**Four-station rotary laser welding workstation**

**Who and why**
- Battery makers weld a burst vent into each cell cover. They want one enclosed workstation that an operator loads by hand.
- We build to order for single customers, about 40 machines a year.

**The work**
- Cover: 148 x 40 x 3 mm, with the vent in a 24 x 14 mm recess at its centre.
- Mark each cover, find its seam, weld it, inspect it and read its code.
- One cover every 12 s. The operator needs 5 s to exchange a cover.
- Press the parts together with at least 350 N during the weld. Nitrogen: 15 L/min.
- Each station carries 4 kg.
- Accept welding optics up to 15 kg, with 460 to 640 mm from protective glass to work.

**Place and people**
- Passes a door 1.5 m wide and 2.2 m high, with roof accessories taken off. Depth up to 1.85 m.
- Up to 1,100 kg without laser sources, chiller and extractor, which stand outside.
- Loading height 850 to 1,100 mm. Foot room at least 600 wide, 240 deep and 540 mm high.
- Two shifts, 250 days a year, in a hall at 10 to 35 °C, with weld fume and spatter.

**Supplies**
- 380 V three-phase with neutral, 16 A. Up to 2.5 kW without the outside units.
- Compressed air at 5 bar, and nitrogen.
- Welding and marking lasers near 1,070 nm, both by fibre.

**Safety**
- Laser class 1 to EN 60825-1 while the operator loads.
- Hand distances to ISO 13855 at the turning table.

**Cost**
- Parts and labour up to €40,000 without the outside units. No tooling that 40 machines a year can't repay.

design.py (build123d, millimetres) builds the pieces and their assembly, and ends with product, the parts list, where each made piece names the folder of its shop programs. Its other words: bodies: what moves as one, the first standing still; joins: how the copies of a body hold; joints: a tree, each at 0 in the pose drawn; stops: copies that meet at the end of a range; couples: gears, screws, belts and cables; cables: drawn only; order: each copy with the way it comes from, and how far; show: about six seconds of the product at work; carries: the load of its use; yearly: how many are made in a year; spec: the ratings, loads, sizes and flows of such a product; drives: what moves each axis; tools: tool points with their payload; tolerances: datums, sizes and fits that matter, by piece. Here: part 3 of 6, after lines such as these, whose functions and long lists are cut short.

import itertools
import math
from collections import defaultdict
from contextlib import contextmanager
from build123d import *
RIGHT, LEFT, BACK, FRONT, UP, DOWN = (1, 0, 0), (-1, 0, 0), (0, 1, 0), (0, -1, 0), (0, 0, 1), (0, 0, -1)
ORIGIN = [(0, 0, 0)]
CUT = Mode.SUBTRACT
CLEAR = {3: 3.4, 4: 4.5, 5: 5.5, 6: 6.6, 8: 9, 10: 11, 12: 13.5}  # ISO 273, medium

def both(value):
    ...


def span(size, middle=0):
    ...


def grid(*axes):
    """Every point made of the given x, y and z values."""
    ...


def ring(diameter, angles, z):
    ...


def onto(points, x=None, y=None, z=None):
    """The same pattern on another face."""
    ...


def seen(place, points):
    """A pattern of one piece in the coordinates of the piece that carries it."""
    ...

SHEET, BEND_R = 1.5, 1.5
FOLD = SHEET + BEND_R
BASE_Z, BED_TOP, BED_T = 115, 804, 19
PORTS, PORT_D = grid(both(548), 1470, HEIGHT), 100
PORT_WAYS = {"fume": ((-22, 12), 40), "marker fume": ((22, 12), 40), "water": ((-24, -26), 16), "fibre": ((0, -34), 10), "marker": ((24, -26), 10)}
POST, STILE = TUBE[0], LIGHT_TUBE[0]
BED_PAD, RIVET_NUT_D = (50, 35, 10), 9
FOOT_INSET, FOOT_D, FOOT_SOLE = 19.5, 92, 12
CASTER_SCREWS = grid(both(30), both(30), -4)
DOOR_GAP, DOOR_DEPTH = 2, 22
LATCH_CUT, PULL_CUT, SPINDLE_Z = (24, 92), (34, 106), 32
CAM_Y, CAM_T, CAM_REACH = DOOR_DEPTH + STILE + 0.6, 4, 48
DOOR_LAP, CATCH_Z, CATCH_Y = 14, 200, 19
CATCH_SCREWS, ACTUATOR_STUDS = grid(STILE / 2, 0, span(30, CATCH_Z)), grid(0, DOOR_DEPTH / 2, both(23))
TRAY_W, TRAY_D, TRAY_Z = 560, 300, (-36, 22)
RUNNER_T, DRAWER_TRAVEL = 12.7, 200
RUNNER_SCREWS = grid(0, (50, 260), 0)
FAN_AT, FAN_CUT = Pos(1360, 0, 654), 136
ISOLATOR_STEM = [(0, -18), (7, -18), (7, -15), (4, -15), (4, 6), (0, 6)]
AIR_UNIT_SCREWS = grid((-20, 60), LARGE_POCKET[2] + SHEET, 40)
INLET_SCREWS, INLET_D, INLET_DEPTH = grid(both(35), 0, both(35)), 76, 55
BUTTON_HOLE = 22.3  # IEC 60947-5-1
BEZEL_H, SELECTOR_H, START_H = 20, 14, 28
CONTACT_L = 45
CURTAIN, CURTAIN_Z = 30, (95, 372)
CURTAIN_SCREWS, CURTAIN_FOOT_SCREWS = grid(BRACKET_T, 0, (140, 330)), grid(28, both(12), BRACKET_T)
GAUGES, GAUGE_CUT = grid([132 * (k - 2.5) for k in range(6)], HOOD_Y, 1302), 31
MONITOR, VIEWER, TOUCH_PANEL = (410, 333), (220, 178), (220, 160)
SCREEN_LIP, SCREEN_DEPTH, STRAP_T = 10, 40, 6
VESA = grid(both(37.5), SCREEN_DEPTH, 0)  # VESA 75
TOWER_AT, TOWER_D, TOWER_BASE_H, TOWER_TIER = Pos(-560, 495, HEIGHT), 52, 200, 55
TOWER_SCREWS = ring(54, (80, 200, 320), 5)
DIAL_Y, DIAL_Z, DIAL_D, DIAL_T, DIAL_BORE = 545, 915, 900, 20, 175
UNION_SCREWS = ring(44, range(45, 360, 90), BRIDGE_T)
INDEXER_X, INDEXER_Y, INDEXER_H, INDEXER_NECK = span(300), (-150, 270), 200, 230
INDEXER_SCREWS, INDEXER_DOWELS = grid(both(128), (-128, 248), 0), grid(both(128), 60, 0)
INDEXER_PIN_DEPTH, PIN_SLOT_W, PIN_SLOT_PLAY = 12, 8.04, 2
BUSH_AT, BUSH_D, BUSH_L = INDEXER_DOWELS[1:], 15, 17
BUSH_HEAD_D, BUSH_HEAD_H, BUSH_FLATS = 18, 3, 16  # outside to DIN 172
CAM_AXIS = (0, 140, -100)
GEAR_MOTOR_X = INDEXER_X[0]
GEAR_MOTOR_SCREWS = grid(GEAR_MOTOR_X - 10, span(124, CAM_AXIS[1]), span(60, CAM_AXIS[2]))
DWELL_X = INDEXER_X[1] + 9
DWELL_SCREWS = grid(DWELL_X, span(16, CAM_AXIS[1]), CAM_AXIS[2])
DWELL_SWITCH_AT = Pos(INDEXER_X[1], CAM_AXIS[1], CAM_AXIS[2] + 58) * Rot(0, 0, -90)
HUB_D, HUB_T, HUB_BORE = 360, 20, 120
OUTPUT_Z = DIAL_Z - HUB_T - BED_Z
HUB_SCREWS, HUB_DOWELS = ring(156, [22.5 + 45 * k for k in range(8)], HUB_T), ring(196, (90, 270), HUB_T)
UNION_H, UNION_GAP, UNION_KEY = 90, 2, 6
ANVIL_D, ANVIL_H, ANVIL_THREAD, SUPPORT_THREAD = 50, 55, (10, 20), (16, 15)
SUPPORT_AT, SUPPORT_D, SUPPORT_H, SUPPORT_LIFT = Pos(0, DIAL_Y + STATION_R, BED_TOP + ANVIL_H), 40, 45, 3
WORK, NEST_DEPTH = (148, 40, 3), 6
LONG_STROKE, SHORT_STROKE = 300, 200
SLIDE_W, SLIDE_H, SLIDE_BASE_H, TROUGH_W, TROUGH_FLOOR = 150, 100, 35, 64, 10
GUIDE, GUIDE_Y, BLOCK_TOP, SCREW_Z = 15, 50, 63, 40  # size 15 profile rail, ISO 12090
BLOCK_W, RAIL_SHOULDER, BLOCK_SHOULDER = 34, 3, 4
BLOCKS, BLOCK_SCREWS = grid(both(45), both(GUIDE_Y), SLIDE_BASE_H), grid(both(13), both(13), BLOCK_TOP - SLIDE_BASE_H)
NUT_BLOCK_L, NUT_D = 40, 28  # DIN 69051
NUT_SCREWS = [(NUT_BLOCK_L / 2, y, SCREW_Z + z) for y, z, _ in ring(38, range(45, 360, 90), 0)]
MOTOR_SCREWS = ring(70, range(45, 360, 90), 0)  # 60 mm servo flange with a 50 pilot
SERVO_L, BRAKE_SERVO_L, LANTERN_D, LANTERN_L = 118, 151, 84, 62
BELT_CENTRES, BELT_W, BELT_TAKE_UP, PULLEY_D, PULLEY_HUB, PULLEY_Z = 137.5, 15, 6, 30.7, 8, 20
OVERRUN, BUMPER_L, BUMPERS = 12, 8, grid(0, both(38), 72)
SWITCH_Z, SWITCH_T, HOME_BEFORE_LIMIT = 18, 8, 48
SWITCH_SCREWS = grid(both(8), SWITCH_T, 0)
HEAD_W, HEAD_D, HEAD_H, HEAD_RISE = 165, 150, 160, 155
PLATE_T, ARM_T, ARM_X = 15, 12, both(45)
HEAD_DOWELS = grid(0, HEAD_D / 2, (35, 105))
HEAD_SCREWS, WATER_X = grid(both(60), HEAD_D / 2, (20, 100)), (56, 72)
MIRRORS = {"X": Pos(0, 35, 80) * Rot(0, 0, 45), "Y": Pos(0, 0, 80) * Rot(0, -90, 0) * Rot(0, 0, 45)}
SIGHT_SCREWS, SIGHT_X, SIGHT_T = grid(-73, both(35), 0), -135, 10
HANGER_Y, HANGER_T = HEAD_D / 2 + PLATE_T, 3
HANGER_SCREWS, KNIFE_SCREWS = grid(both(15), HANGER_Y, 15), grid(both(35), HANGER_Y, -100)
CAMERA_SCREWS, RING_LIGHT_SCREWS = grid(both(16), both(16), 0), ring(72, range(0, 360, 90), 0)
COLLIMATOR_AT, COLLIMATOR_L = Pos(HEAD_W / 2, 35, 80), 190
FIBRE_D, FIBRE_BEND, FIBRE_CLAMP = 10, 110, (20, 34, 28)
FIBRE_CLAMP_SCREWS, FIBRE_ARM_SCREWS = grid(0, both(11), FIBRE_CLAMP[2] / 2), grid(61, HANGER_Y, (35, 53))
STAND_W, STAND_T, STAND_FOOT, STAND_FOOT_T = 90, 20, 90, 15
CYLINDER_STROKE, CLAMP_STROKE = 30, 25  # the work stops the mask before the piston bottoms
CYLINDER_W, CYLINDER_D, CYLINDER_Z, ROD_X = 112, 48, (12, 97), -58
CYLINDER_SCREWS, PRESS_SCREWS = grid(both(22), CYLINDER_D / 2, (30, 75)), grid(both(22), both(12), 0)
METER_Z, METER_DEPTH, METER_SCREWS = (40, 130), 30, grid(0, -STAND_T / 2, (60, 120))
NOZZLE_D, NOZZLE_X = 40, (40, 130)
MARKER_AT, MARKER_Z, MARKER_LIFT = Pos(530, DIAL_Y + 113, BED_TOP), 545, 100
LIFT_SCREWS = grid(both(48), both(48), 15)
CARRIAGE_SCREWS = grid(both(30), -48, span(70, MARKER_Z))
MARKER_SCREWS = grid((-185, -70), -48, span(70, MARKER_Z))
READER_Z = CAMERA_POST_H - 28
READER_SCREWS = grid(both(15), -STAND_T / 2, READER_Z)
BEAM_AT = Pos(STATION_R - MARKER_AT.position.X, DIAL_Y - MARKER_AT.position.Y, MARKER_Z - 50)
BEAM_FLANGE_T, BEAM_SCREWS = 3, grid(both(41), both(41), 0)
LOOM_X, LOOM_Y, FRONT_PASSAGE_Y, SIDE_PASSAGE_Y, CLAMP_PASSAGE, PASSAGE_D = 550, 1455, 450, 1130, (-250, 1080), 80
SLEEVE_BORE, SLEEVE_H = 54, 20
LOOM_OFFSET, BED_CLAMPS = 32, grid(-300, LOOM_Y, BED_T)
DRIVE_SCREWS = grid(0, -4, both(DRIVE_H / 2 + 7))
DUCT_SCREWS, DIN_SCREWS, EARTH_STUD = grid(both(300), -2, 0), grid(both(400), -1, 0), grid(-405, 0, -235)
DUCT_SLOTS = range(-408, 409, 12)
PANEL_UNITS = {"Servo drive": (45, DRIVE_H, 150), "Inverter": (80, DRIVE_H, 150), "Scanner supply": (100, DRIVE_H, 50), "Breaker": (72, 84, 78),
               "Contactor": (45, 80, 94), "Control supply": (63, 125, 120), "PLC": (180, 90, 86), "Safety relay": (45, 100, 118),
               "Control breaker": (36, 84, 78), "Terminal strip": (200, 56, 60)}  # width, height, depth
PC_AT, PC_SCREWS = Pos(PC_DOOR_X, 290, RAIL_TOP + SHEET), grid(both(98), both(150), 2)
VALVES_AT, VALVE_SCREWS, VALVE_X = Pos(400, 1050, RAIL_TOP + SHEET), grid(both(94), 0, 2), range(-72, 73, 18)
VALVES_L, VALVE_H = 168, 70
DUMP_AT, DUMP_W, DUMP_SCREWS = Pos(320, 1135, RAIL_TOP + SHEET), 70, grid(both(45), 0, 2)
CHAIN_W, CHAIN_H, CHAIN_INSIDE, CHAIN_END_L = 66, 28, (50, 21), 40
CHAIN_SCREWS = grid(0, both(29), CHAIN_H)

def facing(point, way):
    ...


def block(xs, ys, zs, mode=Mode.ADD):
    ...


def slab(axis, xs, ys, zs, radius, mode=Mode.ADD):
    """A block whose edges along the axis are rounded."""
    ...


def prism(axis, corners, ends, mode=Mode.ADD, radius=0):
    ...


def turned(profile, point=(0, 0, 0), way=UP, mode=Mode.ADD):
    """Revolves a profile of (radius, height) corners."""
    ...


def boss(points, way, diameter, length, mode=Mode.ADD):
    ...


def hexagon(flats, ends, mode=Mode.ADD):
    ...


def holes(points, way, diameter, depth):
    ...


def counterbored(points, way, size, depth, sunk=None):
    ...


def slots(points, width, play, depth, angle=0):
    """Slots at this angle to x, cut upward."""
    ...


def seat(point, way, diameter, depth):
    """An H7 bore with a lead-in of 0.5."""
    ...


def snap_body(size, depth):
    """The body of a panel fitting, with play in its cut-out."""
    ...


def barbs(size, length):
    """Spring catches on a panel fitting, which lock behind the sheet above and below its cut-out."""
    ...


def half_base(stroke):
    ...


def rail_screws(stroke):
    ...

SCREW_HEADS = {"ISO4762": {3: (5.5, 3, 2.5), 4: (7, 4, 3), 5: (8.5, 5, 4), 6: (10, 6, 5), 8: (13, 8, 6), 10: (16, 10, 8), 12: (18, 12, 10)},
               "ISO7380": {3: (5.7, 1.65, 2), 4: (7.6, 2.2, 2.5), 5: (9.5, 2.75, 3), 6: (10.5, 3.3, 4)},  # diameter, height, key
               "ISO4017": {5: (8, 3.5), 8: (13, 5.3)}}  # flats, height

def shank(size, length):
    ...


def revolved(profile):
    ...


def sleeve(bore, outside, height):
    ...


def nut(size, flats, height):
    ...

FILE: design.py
def make_slotted_bush():
    r, head, bottom = BUSH_D / 2 + 0.01, BUSH_HEAD_D / 2, grid(0, 0, -BUSH_L)
    with BuildPart() as part:
        turned([(0, -BUSH_L), (r - 0.5, -BUSH_L), (r, 1 - BUSH_L), (r, 0), (head, 0), (head, BUSH_HEAD_H), (0, BUSH_HEAD_H)])
        for side in both(1):
            block(both(head), (side * BUSH_FLATS / 2, side * head), (0, BUSH_HEAD_H), CUT)
        slots(bottom, PIN_SLOT_W, PIN_SLOT_PLAY, BUSH_L + BUSH_HEAD_H)
        chamfer(part.faces().sort_by(Axis.Z)[0].inner_wires().edges(), 0.5)
    return part.part


def make_hex_screw(size, length):
    flats, height = SCREW_HEADS["ISO4017"][size]
    with BuildPart() as part:
        turned([*shank(size, length), (0, 0)])
        hexagon(flats, (0, height))
    return part.part


def make_flange_screw():
    with BuildPart() as part:
        turned([*shank(6, 16), (6.8, 0), (6.8, 1.2), (5, 1.2), (2.8, 3.3), (0, 3.3)])
        hexagon(4, (1.1, 3.3), CUT)
    return part.part


def make_rivet_nut():  # drawn without its sunk rim and the bulge that forms behind the wall
    return revolved([(3, -12), (RIVET_NUT_D / 2, -12), (RIVET_NUT_D / 2, 0), (3.1, 0), (3.1, -4), (3, -4)])


def make_set_screw():
    with BuildPart() as part:
        turned([*shank(6, 12), (0, 0)])
        hexagon(3, (-3, 0), CUT)
    return part.part


def make_tapping_screw():
    return revolved([(0, -9.5), (0.4, -9.5), (2.1, -6.1), (2.1, 0), (4, 0), (4, 2), (2.6, 3.5), (0, 3.5)])


def make_pivot_screw():
    with BuildPart() as part:
        turned([*shank(6, 10), (4, 0), (4, 6), (6.5, 6), (6.5, 9), (0, 9)])
        hexagon(4, (6.5, 9), CUT)
    return part.part


def make_thrust_washer():
    return sleeve(8.4, 16, DOOR_GAP)


def make_toothed_washer():  # drawn pressed flat and without its teeth
    return sleeve(6.4, 11, 0.7)


def make_nut_m4():
    return nut(4, 7, 3.2)


def make_earth_nut():
    return nut(4, 7, 4)


def make_foot_nut():
    return nut(16, 24, 8)


def make_clinch_nut():
    return revolved([(2.5, -0.9), (3.2, -0.9), (3.2, 0), (4.35, 0), (4.35, 2), (2.5, 2)])


def clinch_stud(size, length):  # its flush head is not drawn, and so it is put in from the thread's side
    return revolved([(0, 0), (size / 2, 0), (size / 2, length - 0.5), (size / 2 - 0.5, length), (0, length)])


def make_window_stud():
    return clinch_stud(4, 16)


def make_door_stud():
    return clinch_stud(4, 8)


def make_earth_stud():
    return clinch_stud(6, 16)


def make_nut_m5():
    return nut(5, 8, 4.7)


def make_washer_m5():
    return sleeve(5.3, 10, 1)


def make_nut_m6():
    return nut(6, 10, 5.2)


def make_thin_nut_m5():
    return nut(5, 8, 2.5)


def make_standoff():
    return sleeve(3, 4.2, 12)


# ======== Bought cabinet hardware

def make_levelling_foot():
    r = FOOT_D / 2
    with BuildPart() as part:
        turned([(0, FOOT_SOLE), (r, FOOT_SOLE), (r, 17), (r - 14, 28), (22, 29), (21, 31), (8, 31), (8, 135), (0, 135)])
        hexagon(24, (31, 43))
    return part.part


def make_foot_sole():
    return revolved([(0, 0), (FOOT_D / 2 - 1, 0), (FOOT_D / 2, 1), (FOOT_D / 2, FOOT_SOLE), (0, FOOT_SOLE)])


def make_caster_fork():
    with BuildPart() as part:
        prism("y", [(-26, -16), (18, -76), (42, -76), (42, -50), (30, -16)], span(40), radius=3)
        block((-30, 50), span(34), (-80, -20), CUT)
        prism("y", [(26, -16), (26, -19), (62, -29), (98, -29), (98, -26), (62, -26)], span(30))  # brake pedal
        boss(ORIGIN, DOWN, 56, 17)
        slab("z", span(80), span(80), (-4, 0), 8)
        boss(grid(30, -23, -66), BACK, 12, 46)
        holes(CASTER_SCREWS, UP, CLEAR[8], 4)
    return part.part


def make_caster_wheel():
    with BuildPart() as part:
        turned([(6, -15), (33, -15), (36, -11), (36, 11), (33, 15), (6, 15)], (30, 0, -66), BACK)
    return part.part


def make_latch_case():
    with BuildPart() as part:
        slab("y", span(32), (-5, 0), span(108), 4)
        snap_body(LATCH_CUT, 20)
        boss(grid(0, 20, SPINDLE_Z), BACK, 20, CAM_Y - 23.1)
        holes(grid(0, -5, SPINDLE_Z), BACK, 12.1, CAM_Y + 5)
        barbs(LATCH_CUT, 14)
    return part.part


def make_latch_lever():
    with BuildPart() as part:
        slab("y", span(20), (-8, -5.1), (-44, SPINDLE_Z + 12), 6)
        holes(grid(0, -8, -30), BACK, 13, 1)
        turned([(0, -5.1), (6, -5.1), (6, CAM_Y - 3), (9, CAM_Y - 3), (9, CAM_Y), (0, CAM_Y)], (0, 0, SPINDLE_Z), BACK)
        block(span(8), (CAM_Y, CAM_Y + CAM_T - 0.3), span(8, SPINDLE_Z))
        holes(grid(0, CAM_Y + CAM_T, SPINDLE_Z), FRONT, 6, 19)
    return part.part


def make_flush_pull():
    with BuildPart() as part:
        slab("y", span(42), (-2, 0), span(120), 3)
        for z in both(55):
            prism("z", [(-21, -2), (-12, -8), (12, -8), (21, -2)], span(9, z))
        snap_body(PULL_CUT, 18)
        slab("y", span(PULL_CUT[0] - 4), (-2, 16), span(PULL_CUT[1] - 6), 3, CUT)
        barbs(PULL_CUT, 14)
    return part.part


def make_door_catch():
    with BuildPart() as part:
        block((STILE / 2, STILE / 2 + 15), (CATCH_Y - DOOR_DEPTH - STILE / 2, 10), span(46))
        holes(grid(STILE / 2, 0, both(15)), RIGHT, CLEAR[3], 15)
    return part.part


def make_door_actuator():
    with BuildPart() as part:
        block((SHEET, STILE - 1), (FOLD, CATCH_Y), span(30))
        block((SHEET, SHEET + 3), (FOLD, CATCH_Y), span(60))
        holes(ACTUATOR_STUDS, RIGHT, CLEAR[4], STILE)
    return part.part


def make_runner_channel():
    with BuildPart() as part:
        block((0, 10.5), (2, TRAY_D + 2), span(35))
        block((4.6, 8.6), (2, TRAY_D - 1), span(24.2), CUT)
        block((8, 10.5), (2, TRAY_D - 1), span(16), CUT)
        for z in both(8):
            block((2, 5), (TRAY_D - 21 - DRAWER_TRAVEL, TRAY_D - 1), span(4, z), CUT)
        holes(RUNNER_SCREWS, RIGHT, 4, 5)
    return part.part


def make_runner_bar():
    with BuildPart() as part:
        block((4.7, 8.5), (2, TRAY_D - 1), span(24))
        block((8.5, RUNNER_T), (2, TRAY_D - 1), span(15))
        for z in both(8):
            block((2.2, 5), (TRAY_D - 21, TRAY_D - 1), span(3.6, z))
        holes(RUNNER_SCREWS, RIGHT, 4, RUNNER_T)
    return part.part


def make_keyboard():
    with BuildPart() as part:
        slab("z", span(440), span(140), (0, 14), 6)
        for y in range(-48, 49, 24):
            block(span(420), span(19, y), (14, 20))
    return part.part


def make_filter_fan():
    with BuildPart() as part:
        slab("y", span(172), (-12, 0), span(172), 4)
        snap_body((FAN_CUT, FAN_CUT), 20)
        slab("y", span(120), (20, 58), span(120), 6)
        holes(grid(0, 0, 0), BACK, 114, 54)
        for z in range(-66, 67, 12):
            prism("x", [(-12, z - 6), (0, z), (0, z + 8), (-12, z + 2)], span(150), CUT)
            prism("x", [(-12, z - 6), (-4, z - 2), (-4, z + 6), (-12, z + 2)], span(172), CUT)
        for z in range(-40, 41, 10):
            block(span(70), (54, 58), span(6, z), CUT)
        barbs((FAN_CUT, FAN_CUT), 30)
    return part.part


def grommet(hole, bore, grip):
    """A rubber ring whose lips lie on both faces of a wall."""
    r = hole / 2
    turned([(bore / 2, 2), (r + 4, 2), (r + 4, 0), (r, 0), (r, -grip), (r + 0.8, -grip), (r - 1, -grip - 3), (bore / 2, -grip - 3)])

def make_port_plug():
    with BuildPart() as part:
        grommet(PORT_D, 0, SHEET)
    return part.part


def make_port_grommet():
    with BuildPart() as part:
        grommet(PORT_D, 0, SHEET)
        for (x, y), diameter in PORT_WAYS.values():
            holes(grid(x, y, 2), DOWN, diameter, 10)
    return part.part


def make_bed_grommet():  # sheds dust and drips; the foam that its tie squeezes in between the cables is not drawn
    r = SLEEVE_BORE / 2
    with BuildPart() as part:
        grommet(PASSAGE_D, SLEEVE_BORE, BED_T)
        turned([(r, 2), (PASSAGE_D / 2, 2), (r + 2, SLEEVE_H - 8), (r + 2, SLEEVE_H), (r, SLEEVE_H)])
        turned([(r, SLEEVE_H - 6), (r + 3, SLEEVE_H - 6), (r + 3, SLEEVE_H - 2), (r, SLEEVE_H - 2)])  # tie
    return part.part


def make_pod_grommet():
    with BuildPart() as part:
        grommet(40, 32, SHEET)
    return part.part


def make_mains_inlet():  # IEC 60309-2, 16 A, five poles, earth at 6 h: the shroud stands half sunk, with room round it for the connector
    floor = 17
    earth, *live = [(x, floor, z) for x, z, _ in ring(26.5, range(-90, 270, 72), 0)]
    with BuildPart() as part:
        slab("y", span(85), (-5, 0), span(85), 6)
        boss(ORIGIN, BACK, INLET_D, INLET_DEPTH)
        holes(grid(0, floor, 0), FRONT, 70, floor + 5)
        turned([(25, 0), (28, 0), (28, 37), (25, 37)], (0, floor, 0), FRONT)
        block(span(5), (floor - 31, floor), (-31, -27))  # key
        boss([earth], FRONT, 7, 36)
        boss(live, FRONT, 5, 35)
        holes(INLET_SCREWS, FRONT, CLEAR[4], 5)
    return part.part


def bulkhead_socket():
    turned([(0, -14), (12.5, -14), (12.5, 0), (15, 0), (15, 4), (11.5, 4), (11.5, 20), (10, 20), (10, 12), (0, 12)])


def make_interlock_socket():
    with BuildPart() as part:
        bulkhead_socket()
        holes(ring(12, range(0, 360, 40), 12), DOWN, 1.5, 8)
    return part.part


def make_laser_socket():
    with BuildPart() as part:
        bulkhead_socket()
        holes(ring(15, range(0, 360, 30), 12) + ring(8, range(0, 360, 60), 12) + grid(0, 0, 12), DOWN, 1.2, 8)
    return part.part


def make_network_socket():
    with BuildPart() as part:
        bulkhead_socket()
        block(span(12), span(9), (-2, 12), CUT)
    return part.part


def make_socket_nut():
    return nut(25, 32, 6)


# ======== Bought controls: z points out of the panel, but -y on the gauges and screens

def operator(profile):
    """The metal bezel of a 22 mm control, with its threaded neck."""
    return revolved([(0, -18), (11, -18), (11, 0), *profile])


def make_button_bezel():
    return operator([(15.5, 0), (15.5, 3), (13.5, 3), (13.5, 6), (15, 7), (15, BEZEL_H - 2), (14, BEZEL_H), (0, BEZEL_H)])


def make_start_bezel():
    return operator([(15, 0), (15, 6), (17, 6), (17, 11), (14, 11), (14, 13), (15.5, 14), (15.5, START_H - 2), (14.5, START_H), (0, START_H)])


def make_selector_bezel():
    return operator([(15.5, 0), (15.5, 3), (13.5, 3), (13.5, 6), (15, 7), (15, SELECTOR_H - 2), (14, SELECTOR_H), (0, SELECTOR_H)])


def button_cap():
    return revolved([(0, 0), (13.5, 0), (13.5, 2), (10, 3), (0, 3)])


def make_green_cap():
    return button_cap()


def make_yellow_cap():
    return button_cap()


def make_start_cap():
    return button_cap()


def make_selector_knob():
    with BuildPart() as part:
        boss(ORIGIN, UP, 27, 6)
        prism("y", [(-13, 6), (13, 6), (11, 18), (-11, 18)], span(8))
    return part.part


def make_stop_button():
    return operator([(14, 0), (14, 20), (20, 22), (20, 30), (17, 33), (14, 33), (14, 32), (12.5, 32), (12.5, 34), (0, 35)])


def make_stop_guard():
    with BuildPart() as part:
        turned([(BUTTON_HOLE / 2, 0), (46, 0), (44, 44), (BUTTON_HOLE / 2, 44)])
        block(span(100), span(70), (0, 44), Mode.INTERSECT)
        with BuildSketch(Plane.XY.offset(3)):
            Circle(39)
            Rectangle(100, 60, mode=Mode.INTERSECT)
        extrude(amount=41, mode=CUT)
        prism("y", [(-20, 16), (20, 16), (28, 50), (-28, 50)], span(100), CUT, 5)
    return part.part


def make_contact_block():
    with BuildPart() as part:
        slab("z", span(30), span(30), (-CONTACT_L, 0), 3)
        holes(ORIGIN, DOWN, 22, 20)
    return part.part


def make_isolator_plate():
    with BuildPart() as part:
        slab("z", span(66), span(66), (0, 6), 5)
        boss(ORIGIN, DOWN, 22, 18)
        turned(ISOLATOR_STEM, mode=CUT)
    return part.part


def make_isolator_handle():
    with BuildPart() as part:
        turned(ISOLATOR_STEM)
        boss(grid(0, 0, 6), UP, 60, 14)
        slab("z", span(68), span(16), (20, 37), 5)
    return part.part


def make_isolator_switch():
    with BuildPart() as part:
        slab("z", span(70), span(56), (-62, 0), 4)
        holes(ORIGIN, DOWN, 22, 20)
    return part.part


def make_gauge_case():
    with BuildPart() as part:
        slab("y", span(36), (-10, 0), span(36), 3)
        block(span(26), (-10, -9), (-7, 13), CUT)
        boss(grid((-9, 0, 9), -10, -12), FRONT, 5, 1)
        snap_body((GAUGE_CUT, GAUGE_CUT), 28)
        barbs((GAUGE_CUT, GAUGE_CUT), 12)
    return part.part


def make_gauge_display():
    with BuildPart() as part:
        block(span(26), (-10, -9), (-7, 13))
    return part.part


def screen(size, proud, border, keys=0):
    width, height = size
    with BuildPart() as part:
        slab("y", span(width), (-proud, 0), span(height), 8)
        chamfer(part.faces().sort_by(Axis.Y)[0].edges(), 2)
        block(span(width - 2 * border), (-proud, 3 - proud), span(height - 2 * border), CUT)
        block(span(width - 2 * SCREEN_LIP - 1), (0, SCREEN_DEPTH), span(height - 2 * SCREEN_LIP - 1))
        holes(VESA, FRONT, 4, 10)
        if keys:
            boss(grid([22 * (k - (keys - 1) / 2) for k in range(keys)], -proud, (border - height) / 2 + 1), FRONT, 9, 1)
    return part.part


def make_monitor():
    return screen(MONITOR, 12, 22)


def make_camera_screen():
    return screen(VIEWER, 12, 19, keys=7)


def make_touch_panel():
    return screen(TOUCH_PANEL, 8, 26)


def make_curtain_bar():
    with BuildPart() as part:
        slab("z", (-CURTAIN, 0), span(CURTAIN + 6), CURTAIN_Z, 3)
        holes(grid(-CURTAIN, 0, range(CURTAIN_Z[0] + 35, CURTAIN_Z[1] - 10, 20)), RIGHT, 5, 1)
        holes(onto(CURTAIN_SCREWS, x=0), LEFT, 5, 10)
    return part.part


def make_curtain_cap():
    with BuildPart() as part:
        slab("z", (-CURTAIN, 0), span(CURTAIN + 6), (0, 12), 3)
    return part.part


def make_tower_base():
    r = TOWER_D / 2
    with BuildPart() as part:
        turned([(0, 0), (35, 0), (35, 5), (21, 5), (20, 14), (12, 22), (16, 58), (14, 105), (14, 148), (r, 148), (r, TOWER_BASE_H), (0, TOWER_BASE_H)])
        side = [(29, 18), (25, 22), (17, 22), (15, 18), (13, 18), (12, 21), (7, 23), (0, 23.5)]
        turned([(r, -x) for r, x in reversed(side)] + side, (0, 0, 82), RIGHT)  # folding knuckle with its lock button
        holes(TOWER_SCREWS, DOWN, CLEAR[4], 5)
    return part.part


def make_tower_ring():
    return sleeve(20, TOWER_D, 4)


def tower_lamp():
    r, top = TOWER_D / 2, TOWER_TIER - 4
    return revolved([(r - 2, 0), (r, 0), (r, top - 1), (r - 1, top), (0, top), (0, top - 2), (r - 2, top - 2)])


def make_green_lamp():
    return tower_lamp()


def make_yellow_lamp():
    return tower_lamp()


def make_red_lamp():
    return tower_lamp()


def make_work_lamp():
    with BuildPart() as part:
        slab("x", span(500), (0, 26), span(36), 6)
    return part.part


# ======== Bought pneumatics

def make_air_unit():
    with BuildPart() as part:
        slab("y", (-40, 80), (-30, 0), (-30, 92), 4)
        holes(onto(AIR_UNIT_SCREWS, y=0), FRONT, 5, 12)
    return part.part


def make_bulkhead_fitting():
    with BuildPart() as part:
        turned([(0, -14), (10, -14), (10, 0), (12, 0), (12, 42), (9, 44), (9, 50), (0, 50)])
        hexagon(26, (0, 10))
        holes(grid(0, 0, -14), UP, 10, 64)
    return part.part


def make_bulkhead_nut():
    return nut(20, 26, 6)


def make_tube_fitting():
    with BuildPart() as part:
        turned([(0, -4), (2.5, -4), (2.5, 0), (5, 0), (5, 18), (0, 18)])
        hexagon(10, (0, 6))
        holes(grid(0, 0, -4), UP, 2.5, 22)
    return part.part


def make_valve_manifold():
    with BuildPart() as part:
        block(span(VALVES_L + 40), span(60), (0, 2))
        block(span(VALVES_L), span(80), (0, 30))
        for x in VALVE_X:
            block(span(16, x), span(90), (30, VALVE_H))
        holes(VALVE_SCREWS, DOWN, CLEAR[4], 2)
    return part.part


def make_dump_valve():
    with BuildPart() as part:
        block(span(DUMP_W + 40), span(50), (0, 2))
        slab("z", span(DUMP_W), span(50), (0, 125), 4)
        boss(grid(0, 0, 125), UP, 36, 22)  # shut-off knob, for a padlock
        boss(grid(-DUMP_W / 2, 0, 60), LEFT, 24, 3)  # flat silencer
        holes(DUMP_SCREWS, DOWN, CLEAR[4], 2)
    return part.part


def make_flow_meter():
    face = -STAND_T / 2 - METER_DEPTH
    with BuildPart() as part:
        slab("z", span(26), (face, -STAND_T / 2), METER_Z, 3)
        boss(grid(0, face, METER_Z[0] + 8), FRONT, 12, 12)  # needle valve
        counterbored(onto(METER_SCREWS, y=face), BACK, 4, METER_DEPTH)
    return part.part


def make_support_body():
    with BuildPart() as part:
        turned([*shank(SUPPORT_THREAD[0], 12), (SUPPORT_D / 2, 0), (SUPPORT_D / 2, SUPPORT_H - 10), (0, SUPPORT_H - 10)])
        hexagon(32, (SUPPORT_H - 10, SUPPORT_H))
        turned([(0, 10), (12, 10), (12, 32), (8.03, 32), (8.03, SUPPORT_H), (0, SUPPORT_H)], mode=CUT)
    return part.part


def make_support_plunger():  # rises on a light spring until it meets the dial, wherever that is, and is then locked
    top = DIAL_Z - SUPPORT_LIFT - SUPPORT_AT.position.Z
    return revolved([(0, 10), (11.95, 10), (11.95, 26), (8, 26), (8, top - 1), (7, top), (0, top)])


def make_clamp_cylinder():
    z0, z1 = CYLINDER_Z
    with BuildPart() as part:
        slab("z", span(CYLINDER_W), span(CYLINDER_D), CYLINDER_Z, 4)
        holes(grid(both(39), 0, z0), UP, 16.06, z1 - z0)
        holes(grid(0, 0, z0), UP, 14.06, 20)
        holes(grid(0, 0, z0 + 20), UP, 32, CYLINDER_STROKE + 14)
        holes(CYLINDER_SCREWS, FRONT, 6, 15)
    return part.part


def make_clamp_piston():
    plate = CYLINDER_Z[0]
    with BuildPart() as part:
        slab("z", span(CYLINDER_W - 2), span(CYLINDER_D - 4), (0, plate), 4)
        boss(grid(both(39), 0, 0), UP, 16, CYLINDER_Z[1] + CYLINDER_STROKE)
        boss(ORIGIN, UP, 14, plate + 20 + CYLINDER_STROKE)
        boss(grid(0, 0, plate + 20 + CYLINDER_STROKE), UP, 31.9, 12)
        holes(PRESS_SCREWS, UP, 6, plate)
    return part.part


def make_hose_cuff():
    with BuildPart() as part:
        boss(ORIGIN, UP, NOZZLE_D + 5, 50)
        boss(grid(0, 0, (8, 33)), UP, NOZZLE_D + 7, 9)  # two hose clips
        holes(ORIGIN, UP, NOZZLE_D, 50)
    return part.part


def make_union_body():  # hangs on its rotor; only a key in the slot of the indexer's post keeps it from turning
    with BuildPart() as part:
        turned([(6, -UNION_H - 12), (17, -UNION_H - 12), (17, -UNION_H), (32, -UNION_H), (32, -20.1), (12.05, -20.1), (12.05, -64.9),
                (16.05, -64.9), (16.05, -75.1), (6, -75.1)])
        block((16, 27), span(UNION_KEY), (-UNION_H - 12, -UNION_H))
    return part.part


def make_union_rotor():
    with BuildPart() as part:
        turned([(0, -75), (16, -75), (16, -65), (12, -65), (12, -20), (30, -20), (30, 0), (0, 0)])
        holes(onto(UNION_SCREWS, z=0), DOWN, 5, 13)
    return part.part


# ======== Bought dial drive

def make_indexer_housing():
    (x0, x1), (y0, y1), (_, cam_y, cam_z) = INDEXER_X, INDEXER_Y, CAM_AXIS

    def octagon(wall):
        side = [(x1 - 55 - wall / 2, y0 + wall), (x1 - wall, y0 + 55 + wall / 2), (x1 - wall, y1 - 55 - wall / 2), (x1 - 55 - wall / 2, y1 - wall)]
        return side + [(-x, y) for x, y in reversed(side)]

    with BuildPart() as part:
        for zs in ((-18, 0), (-INDEXER_H, 18 - INDEXER_H)):
            slab("z", INDEXER_X, INDEXER_Y, zs, 12)
        prism("z", octagon(0), (-INDEXER_H, 0))
        prism("z", octagon(14), (14 - INDEXER_H, -14), CUT)
        slab("y", span(150), (y0 - 6, y0), span(110, cam_z), 8)  # inspection cover
        boss(grid(0, y1, -130), BACK, 26, 6)  # oil sight glass
        turned([(75, -14), (INDEXER_NECK / 2, -14), (INDEXER_NECK / 2, 10), (100, 25), (100, 80), (60.5, 80), (60.5, 76), (75, 76)])
        turned([(0, -14), (82.5, -14), (82.5, 15), (76, 15), (76, 35), (82.5, 35), (82.5, 64), (75, 64), (75, 76), (0, 76)], mode=CUT)
        union_z = OUTPUT_Z + HUB_T + DIAL_T - UNION_H - UNION_GAP
        boss(grid(0, 0, -INDEXER_H), UP, 56, INDEXER_H + union_z)  # fixed centre post
        holes(grid(0, 0, -INDEXER_H), UP, 36, INDEXER_H + union_z)
        block((0, 28), (-UNION_KEY / 2 - 1, UNION_KEY / 2), (union_z - 14, union_z), CUT)
        for x, way in ((x0, RIGHT), (x1, LEFT)):
            boss(grid(x, cam_y, cam_z), way, 100, 40)  # eccentric collar
            turned([(0, 0), (23.5, 0), (23.5, 8), (20, 8), (20, 23), (31, 23), (31, 40), (0, 40)], (x, cam_y, cam_z), way, CUT)
        holes(INDEXER_SCREWS, DOWN, 12, 18)
        holes(INDEXER_DOWELS, DOWN, 8, 13)
        holes(onto(GEAR_MOTOR_SCREWS, x=x0), RIGHT, 8, 13)
        holes(seen(DWELL_SWITCH_AT, onto(SWITCH_SCREWS, y=0)), LEFT, 3, 8)
    return part.part


def make_indexer_turret():
    z = CAM_AXIS[2]
    with BuildPart() as part:
        turned([(40, z - 25), (80, z - 25), (80, z + 25), (66, z + 25), (66, -14), (60, -14), (60, 82), (110, 82), (110, OUTPUT_Z),
                (HUB_BORE / 2 - 0.01, OUTPUT_Z), (HUB_BORE / 2 - 0.01, OUTPUT_Z + 7), (HUB_BORE / 2 - 1, OUTPUT_Z + 8), (40, OUTPUT_Z + 8)])
        for x, y, _ in ring(2, range(15, 360, 30), 0):  # twelve roller followers
            turned([(0, 76), (8, 76), (8, 82), (15, 82), (15, 104), (0, 104)], (0, 0, z), (x, y, 0))
        holes(onto(HUB_SCREWS + HUB_DOWELS, z=OUTPUT_Z), DOWN, 8, 18)
    return part.part


def make_indexer_camshaft():  # the globoidal cam is drawn to its root, without the rib
    _, y, z = CAM_AXIS
    with BuildSketch(Plane.XY.offset(z)) as cam:
        with Locations((0, y - 30)):
            Rectangle(110, 60)
        Circle(105.5, mode=CUT)
    with BuildPart() as part:
        revolve(cam.sketch, Axis(CAM_AXIS, RIGHT))
        turned([(0, -270), (12.5, -270), (12.5, -152), (15, -152), (15, -110), (19, -110), (19, 110), (15, 110), (15, DWELL_X), (0, DWELL_X)], CAM_AXIS, RIGHT)
        block((-265, -185), span(8, y), (z, z + 15.5))  # key, DIN 6885
        holes(DWELL_SCREWS, LEFT, 5, 12)
    return part.part


def make_turret_bearing():
    return sleeve(120.06, 165, 29)


def make_turret_seal():
    return sleeve(120.06, 150, 12)


def make_cam_bearing():
    return sleeve(30.06, 62, 16.95)


def make_cam_seal():
    return sleeve(30.06, 47, 7)


def make_gear_motor():
    _, y, z = CAM_AXIS
    x = GEAR_MOTOR_X
    with BuildPart() as part:
        slab("x", (x - 10, x), span(146, y), span(110, z), 12)
        boss(grid(x, y, z), LEFT, 84, 35)
        slab("x", (x - 120, x - 35), (y - 52, y + 52), span(120, z), 20)
        worm = (x - 78, y + 50, z)
        turned([(0, 22), (30, 22), (30, -22), (3, -22), (3, -38), (30, -38), (30, -68), (60, -68), (60, -86), (70, -92), (70, -270), (73, -270), (73, -350), (60, -365), (0, -365)], worm)
        block(span(80, worm[0]), (worm[1] + 60, worm[1] + 115), (z - 200, z - 115))  # terminal box
        holes(grid(x, y, z), LEFT, 40.1, 120)
        holes(grid(x - 64.9, y, z), LEFT, 76.2, 26.2)
        holes(GEAR_MOTOR_SCREWS, RIGHT, CLEAR[8], 10)
    return part.part


def make_worm_wheel():
    _, y, z = CAM_AXIS
    with BuildPart() as part:
        turned([(12.5, 30), (20, 30), (20, 65), (38, 65), (38, 91), (20, 91), (20, 122), (12.5, 122)], (GEAR_MOTOR_X, y, z), LEFT)
        block((GEAR_MOTOR_X - 122, GEAR_MOTOR_X), span(8, y), (z, z + 15.8), CUT)
    return part.part


# ======== Bought slide parts

def rail_section(play):
    side = [(7.5 + play, 0), (7.5 + play, 6), (6 + play, 7.5), (6 + play, 9.5 - play), (7.5 + play, 11 - play), (7.5 + play, GUIDE + play)]
    return side + [(-y, z) for y, z in reversed(side)]


def guide_rail(stroke):
    with BuildPart() as part:
        prism("x", rail_section(0), both(half_base(stroke) - 10))
        counterbored(grid(rail_screws(stroke), 0, GUIDE), DOWN, 4, GUIDE)
    return part.part


def make_long_rail():
    return guide_rail(LONG_STROKE)


def make_short_rail():
    return guide_rail(SHORT_STROKE)


def make_guide_block():
    top = BLOCK_TOP - SLIDE_BASE_H
    with BuildPart() as part:
        block(span(40), span(BLOCK_W), (4.3, top))
        block(span(61), span(BLOCK_W - 1), (4.3, top - 1))
        prism("x", rail_section(0.03), span(61), CUT)
        holes(BLOCK_SCREWS, DOWN, 4, 5)
    return part.part


def ball_screw(stroke, stub=47):
    """Along z, machined at the motor end for two bearings, a lock nut and the coupling or pulley; the far journal is m5."""
    end = half_base(stroke)
    return revolved([(0, -end - 10), (4.5, -end - 10), (5.005, -end - 9.5), (5.005, -end), (6.5, -end), (6.5, 2 - end), (8, 2 - end), (8, end + 4),
                     (6, end + 4), (6, end + 32), (5, end + 33), (5, end + stub - 0.5), (4.5, end + stub), (0, end + stub)])


def ball_nut(length):
    face = NUT_BLOCK_L / 2
    tail = face + 10 - length
    with BuildPart() as part:
        turned([(8.03, tail), (NUT_D / 2 - 0.01, tail), (NUT_D / 2 - 0.01, face), (24, face), (24, face + 10), (8.03, face + 10)], (0, 0, SCREW_Z), RIGHT)
        block(span(80), span(50), span(40, SCREW_Z), Mode.INTERSECT)
        holes(NUT_SCREWS + grid(face, both(19), SCREW_Z), RIGHT, CLEAR[5], 10)
    return part.part


def make_x_ball_screw():
    return ball_screw(LONG_STROKE)


def make_y_ball_screw():
    return ball_screw(SHORT_STROKE, 61)


def make_z_ball_screw():
    return ball_screw(LONG_STROKE)


def make_x_ball_nut():
    return ball_nut(57)


def make_y_ball_nut():
    return ball_nut(57)


def make_z_ball_nut():
    return ball_nut(50)


def make_thrust_bearing_inner():
    return revolved([(6, 0), (8.5, 0), (8.5, 2.5), (11, 2.5), (11, 5.5), (8.5, 5.5), (8.5, 8), (6, 8)])


def make_thrust_bearing_outer():
    return revolved([(10, 0), (14, 0), (14, 8), (10, 8), (10, 5.53), (11.03, 5.53), (11.03, 2.47), (10, 2.47)])


def make_end_bearing_inner():
    return sleeve(10, 15.1, 8)


def make_end_bearing_outer():
    return sleeve(15.7, 26, 8)


def make_lock_nut():
    with BuildPart() as part:
        turned([(6, 0), (8.3, 0), (8.3, 2), (10.5, 2), (10.5, 10), (6, 10)])
        block(span(19), span(19), (0, 10), Mode.INTERSECT)
    return part.part


def make_coupling():
    return revolved([(5, 0), (15, 0), (15, 13), (12, 13), (12, 22), (15, 22), (15, 35), (7, 35), (7, 17), (5, 17)])


def pulley(bore):  # drawn to the tips of its teeth, and without the screw across its hub's slit
    r, flange, top = PULLEY_D / 2, 18, BELT_W + 3
    with BuildPart() as part:
        turned([(bore / 2, 0), (flange, 0), (flange, 1), (r, 1), (r, top), (flange, top), (flange, top + 1), (bore / 2, top + 1)])
        turned([(bore / 2, 0), (14, 0), (14, -PULLEY_HUB), (bore / 2, -PULLEY_HUB)])
        block(span(1.5), (0, 14), (-PULLEY_HUB, 0), CUT)
    return part.part


def make_screw_pulley():
    return pulley(10)


def make_motor_pulley():
    return pulley(14)


def make_toothed_belt():  # its back, without the teeth
    with BuildPart() as part:
        with BuildSketch(Plane((BELT_CENTRES / 2, 0, PULLEY_Z + 2))):
            SlotCenterToCenter(BELT_CENTRES, PULLEY_D + 3.4)
            SlotCenterToCenter(BELT_CENTRES, PULLEY_D, mode=CUT)
        extrude(amount=BELT_W)
    return part.part


def servo(length):
    """A 60 mm servo's case: its flange face is z = 0, and its sockets point to +x."""
    with BuildPart() as part:
        slab("z", span(60), span(60), (0, length), 4)
        for x, y, _ in MOTOR_SCREWS:
            slab("z", span(20, 1.2 * x), span(20, 1.2 * y), (8, length), 4, CUT)
        with BuildSketch(*[Plane.XY.offset(z) for z in (16, length - 29)]):  # seams of the end shield and the encoder cap
            Rectangle(62, 62)
            Rectangle(58.6, 58.6, mode=CUT)
        extrude(amount=1, mode=CUT)
        cap_screws = grid(both(15), both(15), length)
        holes(cap_screws, DOWN, 7, 3)
        boss(onto(cap_screws, z=length - 3), UP, 5.5, 2.5)
        boss(ORIGIN, DOWN, 49.98, 3)
        for z in (length - 14, length - 82):
            boss(grid(30, 0, z), RIGHT, 8, 26)
            block((56, 76), span(16), span(16, z))
        turned([(0, -3), (7.03, -3), (7.03, 11.95), (15.5, 11.95), (15.5, 70.05), (5.03, 70.05), (5.03, 91), (0, 91)], mode=CUT)
        holes(MOTOR_SCREWS, UP, CLEAR[5], 8)
    return part.part


def servo_rotor():
    return revolved([(0, -30), (6.5, -30), (7, -29.5), (7, 12), (15, 12), (15, 70), (5, 70), (5, 90), (0, 90)])


def make_servo_case():
    return servo(SERVO_L)


def make_servo_rotor():
    return servo_rotor()


def make_brake_servo_case():
    return servo(BRAKE_SERVO_L)


def make_brake_servo_rotor():
    return servo_rotor()


def make_bumper():
    return revolved([*shank(6, 10), (10, 0), (9, BUMPER_L), (0, BUMPER_L)])


def make_chain_end():
    with BuildPart() as part:
        slab("y", span(CHAIN_END_L), span(CHAIN_W), (0, CHAIN_H), 3)
        block(span(CHAIN_END_L), span(CHAIN_INSIDE[0]), span(CHAIN_INSIDE[1], CHAIN_H / 2), CUT)
        holes(CHAIN_SCREWS, DOWN, CLEAR[4], CHAIN_H)
    return part.part


def make_proximity_switch():
    with BuildPart() as part:
        block(span(26), (0, SWITCH_T), span(12))
        holes(SWITCH_SCREWS, FRONT, CLEAR[3], SWITCH_T)
        holes(SWITCH_SCREWS, FRONT, 6, 4)
    return part.part


# ======== Bought optics

def make_scan_head():
    with BuildPart() as part:
        slab("z", span(HEAD_W), span(HEAD_D), (0, HEAD_H), 6)
        block(span(HEAD_W - 30), span(HEAD_D - 30), (15, HEAD_H - 6), CUT)
        block((-80, -60), (50, 68), (HEAD_H, HEAD_H + 22))  # signal socket
        boss(grid(WATER_X, 30, HEAD_H), UP, 12, 14)  # water elbows
        boss(grid(WATER_X, 30, HEAD_H + 9), BACK, 8, 75)
        holes(ORIGIN, UP, 85, 15)
        holes(seen(COLLIMATOR_AT, ORIGIN), LEFT, 40, 15)
        for at in MIRRORS.values():  # galvanometer stators
            turned([(4.03, 25), (18, 25), (18, 76), (0, 76), (0, 60.05), (7.5, 60.05), (7.5, 34.95), (4.03, 34.95)], at.position, Plane(at).z_dir)
        holes(HEAD_SCREWS + HEAD_DOWELS, FRONT, 6, 13)
        holes(SIGHT_SCREWS, UP, 5, 13)
    return part.part


def make_scan_mirror():
    with BuildPart() as part:
        turned([(0, 14), (4, 14), (4, 35), (7, 35), (7, 60), (0, 60)])
        prism("y", [(-8, -18), (8, -18), (15, -9), (15, 9), (8, 18), (-8, 18), (-15, 9), (-15, -9)], span(3))
    return part.part


def make_scan_lens():
    return revolved([(0, 10), (42.5, 10), (42.5, 0), (50, 0), (50, -12), (60, -24), (60, -80), (54, -80), (54, -76), (0, -76)])


def make_collimator():
    return revolved([(0, -12), (20, -12), (20, 0), (28, 0), (28, 16), (24, 16), (24, 110), (16, 118), (16, 160), (9, 165), (9, COLLIMATOR_L), (0, COLLIMATOR_L)])


def make_fibre_clamp():  # its two halves are drawn as one
    length, width, height = FIBRE_CLAMP
    with BuildPart() as part:
        slab("z", span(length), span(width), span(height), 3)
        seat((length / 2, 0, 0), LEFT, FIBRE_D, length)
        holes(FIBRE_CLAMP_SCREWS, DOWN, CLEAR[4], height)
    return part.part


def make_air_knife():
    with BuildPart() as part:
        prism("x", [(HANGER_Y, -110), (HANGER_Y, -90), (HANGER_Y - 16, -90), (HANGER_Y - 26, -98), (HANGER_Y - 26, -102), (HANGER_Y - 16, -110)], span(120))
        holes(KNIFE_SCREWS, FRONT, 5, 12)
    return part.part


def make_camera():
    with BuildPart() as part:
        slab("z", span(42), span(42), (0, 55), 3)
        boss(ORIGIN, DOWN, 30, 42)
        holes(CAMERA_SCREWS, UP, 3, 8)
    return part.part


def make_ring_light():
    with BuildPart() as part:
        turned([(27, 0), (45, 0), (45, -20), (40, -20), (27, -12)])
        holes(RING_LIGHT_SCREWS, DOWN, 4, 13)
    return part.part


def make_lift_column():
    low, high = MARKER_Z - MARKER_LIFT - 55, MARKER_Z + MARKER_LIFT + 55
    with BuildPart() as part:
        slab("z", span(120), span(120), (0, 15), 6)
        block(span(70), span(70), (15, high))
        for zs in ((low - 12, low), (high, high + 15)):
            block(span(80), span(80), zs)
        block(span(56), span(56), (15, low - 20), CUT)
        block(span(56), span(56), (low, high), CUT)
        block(span(22), (-35, 0), (low, high), CUT)
        holes(grid(0, 0, low - 20), UP, 12.06, high)
        holes(LIFT_SCREWS, DOWN, CLEAR[8], 15)
    return part.part


def make_lift_carriage():
    with BuildPart() as part:
        slab("z", span(96), span(96), span(110, MARKER_Z), 4)
        block(span(70.1), span(70.1), span(110, MARKER_Z), CUT)
        block(span(20), (-36, 0), span(40, MARKER_Z))
        boss(grid(0, 0, MARKER_Z - 20), UP, 34, 40)
        holes(grid(0, 0, MARKER_Z - 20), UP, 16.1, 40)
        holes(CARRIAGE_SCREWS, BACK, 6, 11)
    return part.part


def make_lift_handwheel():
    low, high = MARKER_Z - MARKER_LIFT - 55, MARKER_Z + MARKER_LIFT + 55
    with BuildPart() as part:
        turned([(0, low - 15), (6, low - 15), (6, low + 0.05), (8, low + 0.05), (8, high - 0.05), (6, high - 0.05), (6, high + 16), (14, high + 16),
                (14, high + 28), (50, high + 32), (50, high + 44), (40, high + 44), (38, high + 38), (0, high + 38)])
        turned([(0, 0), (5, 0), (8, 35), (6, 42), (0, 42)], (0, -44, high + 44))
    return part.part


def make_marker_head():
    beam = tuple(BEAM_AT.position)
    with BuildPart() as part:
        slab("x", (beam[0] - 50, 50), span(100, beam[1]), span(100, MARKER_Z), 6)
        turned([(0, 0), (38, 0), (45, 12), (45, 48), (40, 48), (40, 45), (0, 45)], beam, DOWN)
        holes(onto(MARKER_SCREWS, y=-48 - PLATE_T), FRONT, 6, 13)
        holes(seen(BEAM_AT, BEAM_SCREWS), UP, 4, 11)
    return part.part


def make_code_reader():
    back = -STAND_T / 2
    with BuildPart() as part:
        slab("z", span(46), (back - 25, back), (READER_Z - 45, READER_Z + 10), 3)
        boss(grid(0, back - 14, READER_Z - 38), (-0.2, -0.55, -1), 18, 16)
        holes(READER_SCREWS, FRONT, CLEAR[4], 25)
    return part.part


def make_cover_plate():
    with BuildPart() as part:
        slab("z", span(WORK[0]), span(WORK[1]), (0, WORK[2]), 3)
        slab("z", span(24), span(14), (WORK[2] - 0.5, WORK[2]), 6.5, CUT)
        boss(grid(both(55), 0, WORK[2]), UP, 18, 3)
    return part.part


# ======== Bought electrics

def wall_unit(width, height, depth):
    """A drive on two lugs, with its terminal strip in front."""
    with BuildPart() as part:
        block(span(width), (-depth, 0), span(height))
        block(span(width), (-4, 0), span(height + 28))
        block(span(14), (-depth - 10, -depth), (-70, 40))
        holes(DRIVE_SCREWS, BACK, CLEAR[4], 4)
    return part.part


def make_servo_drive():
    return wall_unit(*PANEL_UNITS["Servo drive"])


def make_inverter():
    return wall_unit(*PANEL_UNITS["Inverter"])


def make_scanner_supply():
    return wall_unit(*PANEL_UNITS["Scanner supply"])


def make_din_rail():  # EN 60715, 35 x 7.5
    side = [(0, 13.5), (-6.5, 13.5), (-6.5, 17.5), (-7.5, 17.5), (-7.5, 12.5), (-1, 12.5)]
    with BuildPart() as part:
        prism("x", side + [(y, -z) for y, z in reversed(side)], span(830))
        holes(DIN_SCREWS, BACK, CLEAR[4], 1)
    return part.part


def rail_unit(width, height, depth):
    """A device whose spring foot grips the rail's lips."""
    with BuildPart() as part:
        block(span(width), (-0.7 * depth, -4), span(height))
        block(span(width), (-depth, -4), span(height / 2))
        block(span(width), (-7.5, -6.5), span(35), CUT)
        block(span(width), (-7.5, -4), span(33.6), CUT)
    return part.part


def make_breaker():
    return rail_unit(*PANEL_UNITS["Breaker"])


def make_control_breaker():
    return rail_unit(*PANEL_UNITS["Control breaker"])


def make_contactor():
    return rail_unit(*PANEL_UNITS["Contactor"])


def make_control_supply():
    return rail_unit(*PANEL_UNITS["Control supply"])


def make_plc():
    return rail_unit(*PANEL_UNITS["PLC"])


def make_safety_relay():
    return rail_unit(*PANEL_UNITS["Safety relay"])


def make_terminal_strip():
    return rail_unit(*PANEL_UNITS["Terminal strip"])


def make_wiring_duct():
    with BuildPart() as part:
        block(span(832), (-80, 0), span(60))
        block(span(832), (-80, -2), span(56), CUT)
        with Locations(*grid(DUCT_SLOTS, -41.5, 0)):
            Box(8, 77, 60, mode=CUT)
        holes(DUCT_SCREWS, BACK, CLEAR[4], 2)
    return part.part


def make_earth_lug():
    with BuildPart() as part:
        slab("z", span(12), (-6, 12), (0, 1), 4)
        boss(grid(0, 8, 3), BACK, 5.5, 12)
        holes(ORIGIN, UP, 6.4, 1)
    return part.part


def make_loom_clamp():  # its tie is drawn as a ring, before it is pulled tight
    with BuildPart() as part:
        turned([*shank(6, 8), (7, 0), (7, 7), (0, 7)])
        turned([(27, -4), (28.5, -4), (28.5, 4), (27, 4)], (0, 0, LOOM_OFFSET), RIGHT)
    return part.part


def make_industrial_pc():
    with BuildPart() as part:
        block(span(212), span(340), (0, 2))
        slab("y", span(176), span(400), (0, 380), 5)
        for z in (250, 305):
            block(span(146), (-200, -197), span(42, z), CUT)
        holes(PC_SCREWS, DOWN, CLEAR[4], 2)
    return part.part


# ======== Fitting: where each copy goes, on which body, by which join and in which order

places, bodies = defaultdict(list), defaultdict(list)
joins, joints, stops, couples, drives = [], [], [], [], []
order = []
open_groups = [order]
HERE = Location()
FLIP_X, FLIP_Y, HALF_TURN = Rot(180, 0, 0), Rot(0, 180, 0), Rot(0, 0, 180)

class Bench:
    """Fits copies to one body, in one frame."""

    def __init__(self, frame=HERE, body="frame", route=()):
        self.frame, self.body, self.route = frame, body, route

    def via(self, *route):
        """Copies come in by these points, listed from their place outward; None keeps a coordinate."""
        return Bench(self.frame, self.body, route)

    def at(self, place):
        return Bench(self.frame * place, self.body)

    def on(self, body):
        return Bench(self.frame, body)

    def point(self, x, y, z):
        return [round(v, 3) for v in (self.frame * Pos(x, y, z)).position]

    def way(self, way):
        return [round(v, 6) for v in (self.frame * Pos(*way)).position - self.frame.position]

    def copy(self, piece, spot=HERE):
        places[piece].append(self.frame * spot)
        name = f"{piece}-{len(places[piece])}"
        bodies[self.body].append(name)
        return name

    def step(self, names, way, travel):
        if not self.route:
            open_groups[-1].append({"put": names, "from": self.way(way), "travel": travel})
            return
        for name in names:
            piece, _, number = name.rpartition("-")
            points = [(self.frame.inverse() * places[piece][int(number) - 1]).position if piece else Vector()]
            points.append(points[0] + Vector(way) * travel)
            for point in self.route:
                points.append(Vector(onto(points[-1:], *point)[0]))
            open_groups[-1].append({"put": [name], "path": [self.way(b - a) for a, b in zip(points, points[1:]) if (b - a).length > 0.1]})

    def put(self, piece, spot=HERE, way=UP, travel=100, **held):
        name = self.copy(piece, spot)
        self.step([name], way, travel)
        join(name, **held)
        return name

    def many(self, piece, points, way, travel=40, **held):
        """Like copies, each with its z along the way that it comes from."""
        names = [self.copy(piece, facing(p, way)) for p in points]
        self.step(names, way, travel)
        for name in names:
            join(name, **held)
        return names

    def screws(self, size, points, way, lift=0, head="Cap"):
        """Screws whose heads bear `lift` above the points."""
        seats = [Vector(p) + Vector(way) * lift for p in points]
        return self.many(f"{head} screw {size}", seats, way, int(size.split("x")[1]) + 5)

    def pins(self, size, points, way, depth, into):
        # In an H7 hole a pin may come out size to size, so round and diamond pins are pressed in with retaining compound
        self.many(f"Dowel {size}", [Vector(p) - Vector(way) * depth for p in points], way, depth + 5, press=into)

    def dowels(self, size, points, way, depth, into, diamond=None):
        """A round pin locates; a diamond pin clocks, and forgives an error in the pitch."""
        first, second = [Vector(p) - Vector(way) * depth for p in points]
        self.pins(size, points[:1], way, depth, into)
        self.put(f"Diamond pin {diamond or size}", Location(Plane(second, x_dir=second - first, z_dir=way)), way, depth + 5, press=into)

    @contextmanager
    def group(self, name, way=UP, travel=100):
        open_groups.append([])
        yield
        steps = open_groups.pop()
        open_groups[-1].append({"group": name, "steps": steps})
        self.step(["@" + name], way, travel)

    def joint(self, name, kind, at, axis, **more):
        joints.append({"name": name, "type": kind, "on": self.body, "moves": name, "at": self.point(*at), "axis": self.way(axis), **more})
        return self.on(name)


def join(name, **held):
    for how, others in held.items():
        joins.extend([name, other, how] for other in ([others] if isinstance(others, str) else others))


def stop(joint, value, *between):
    stops.append({"joint": joint, "at": value, "between": list(between)})
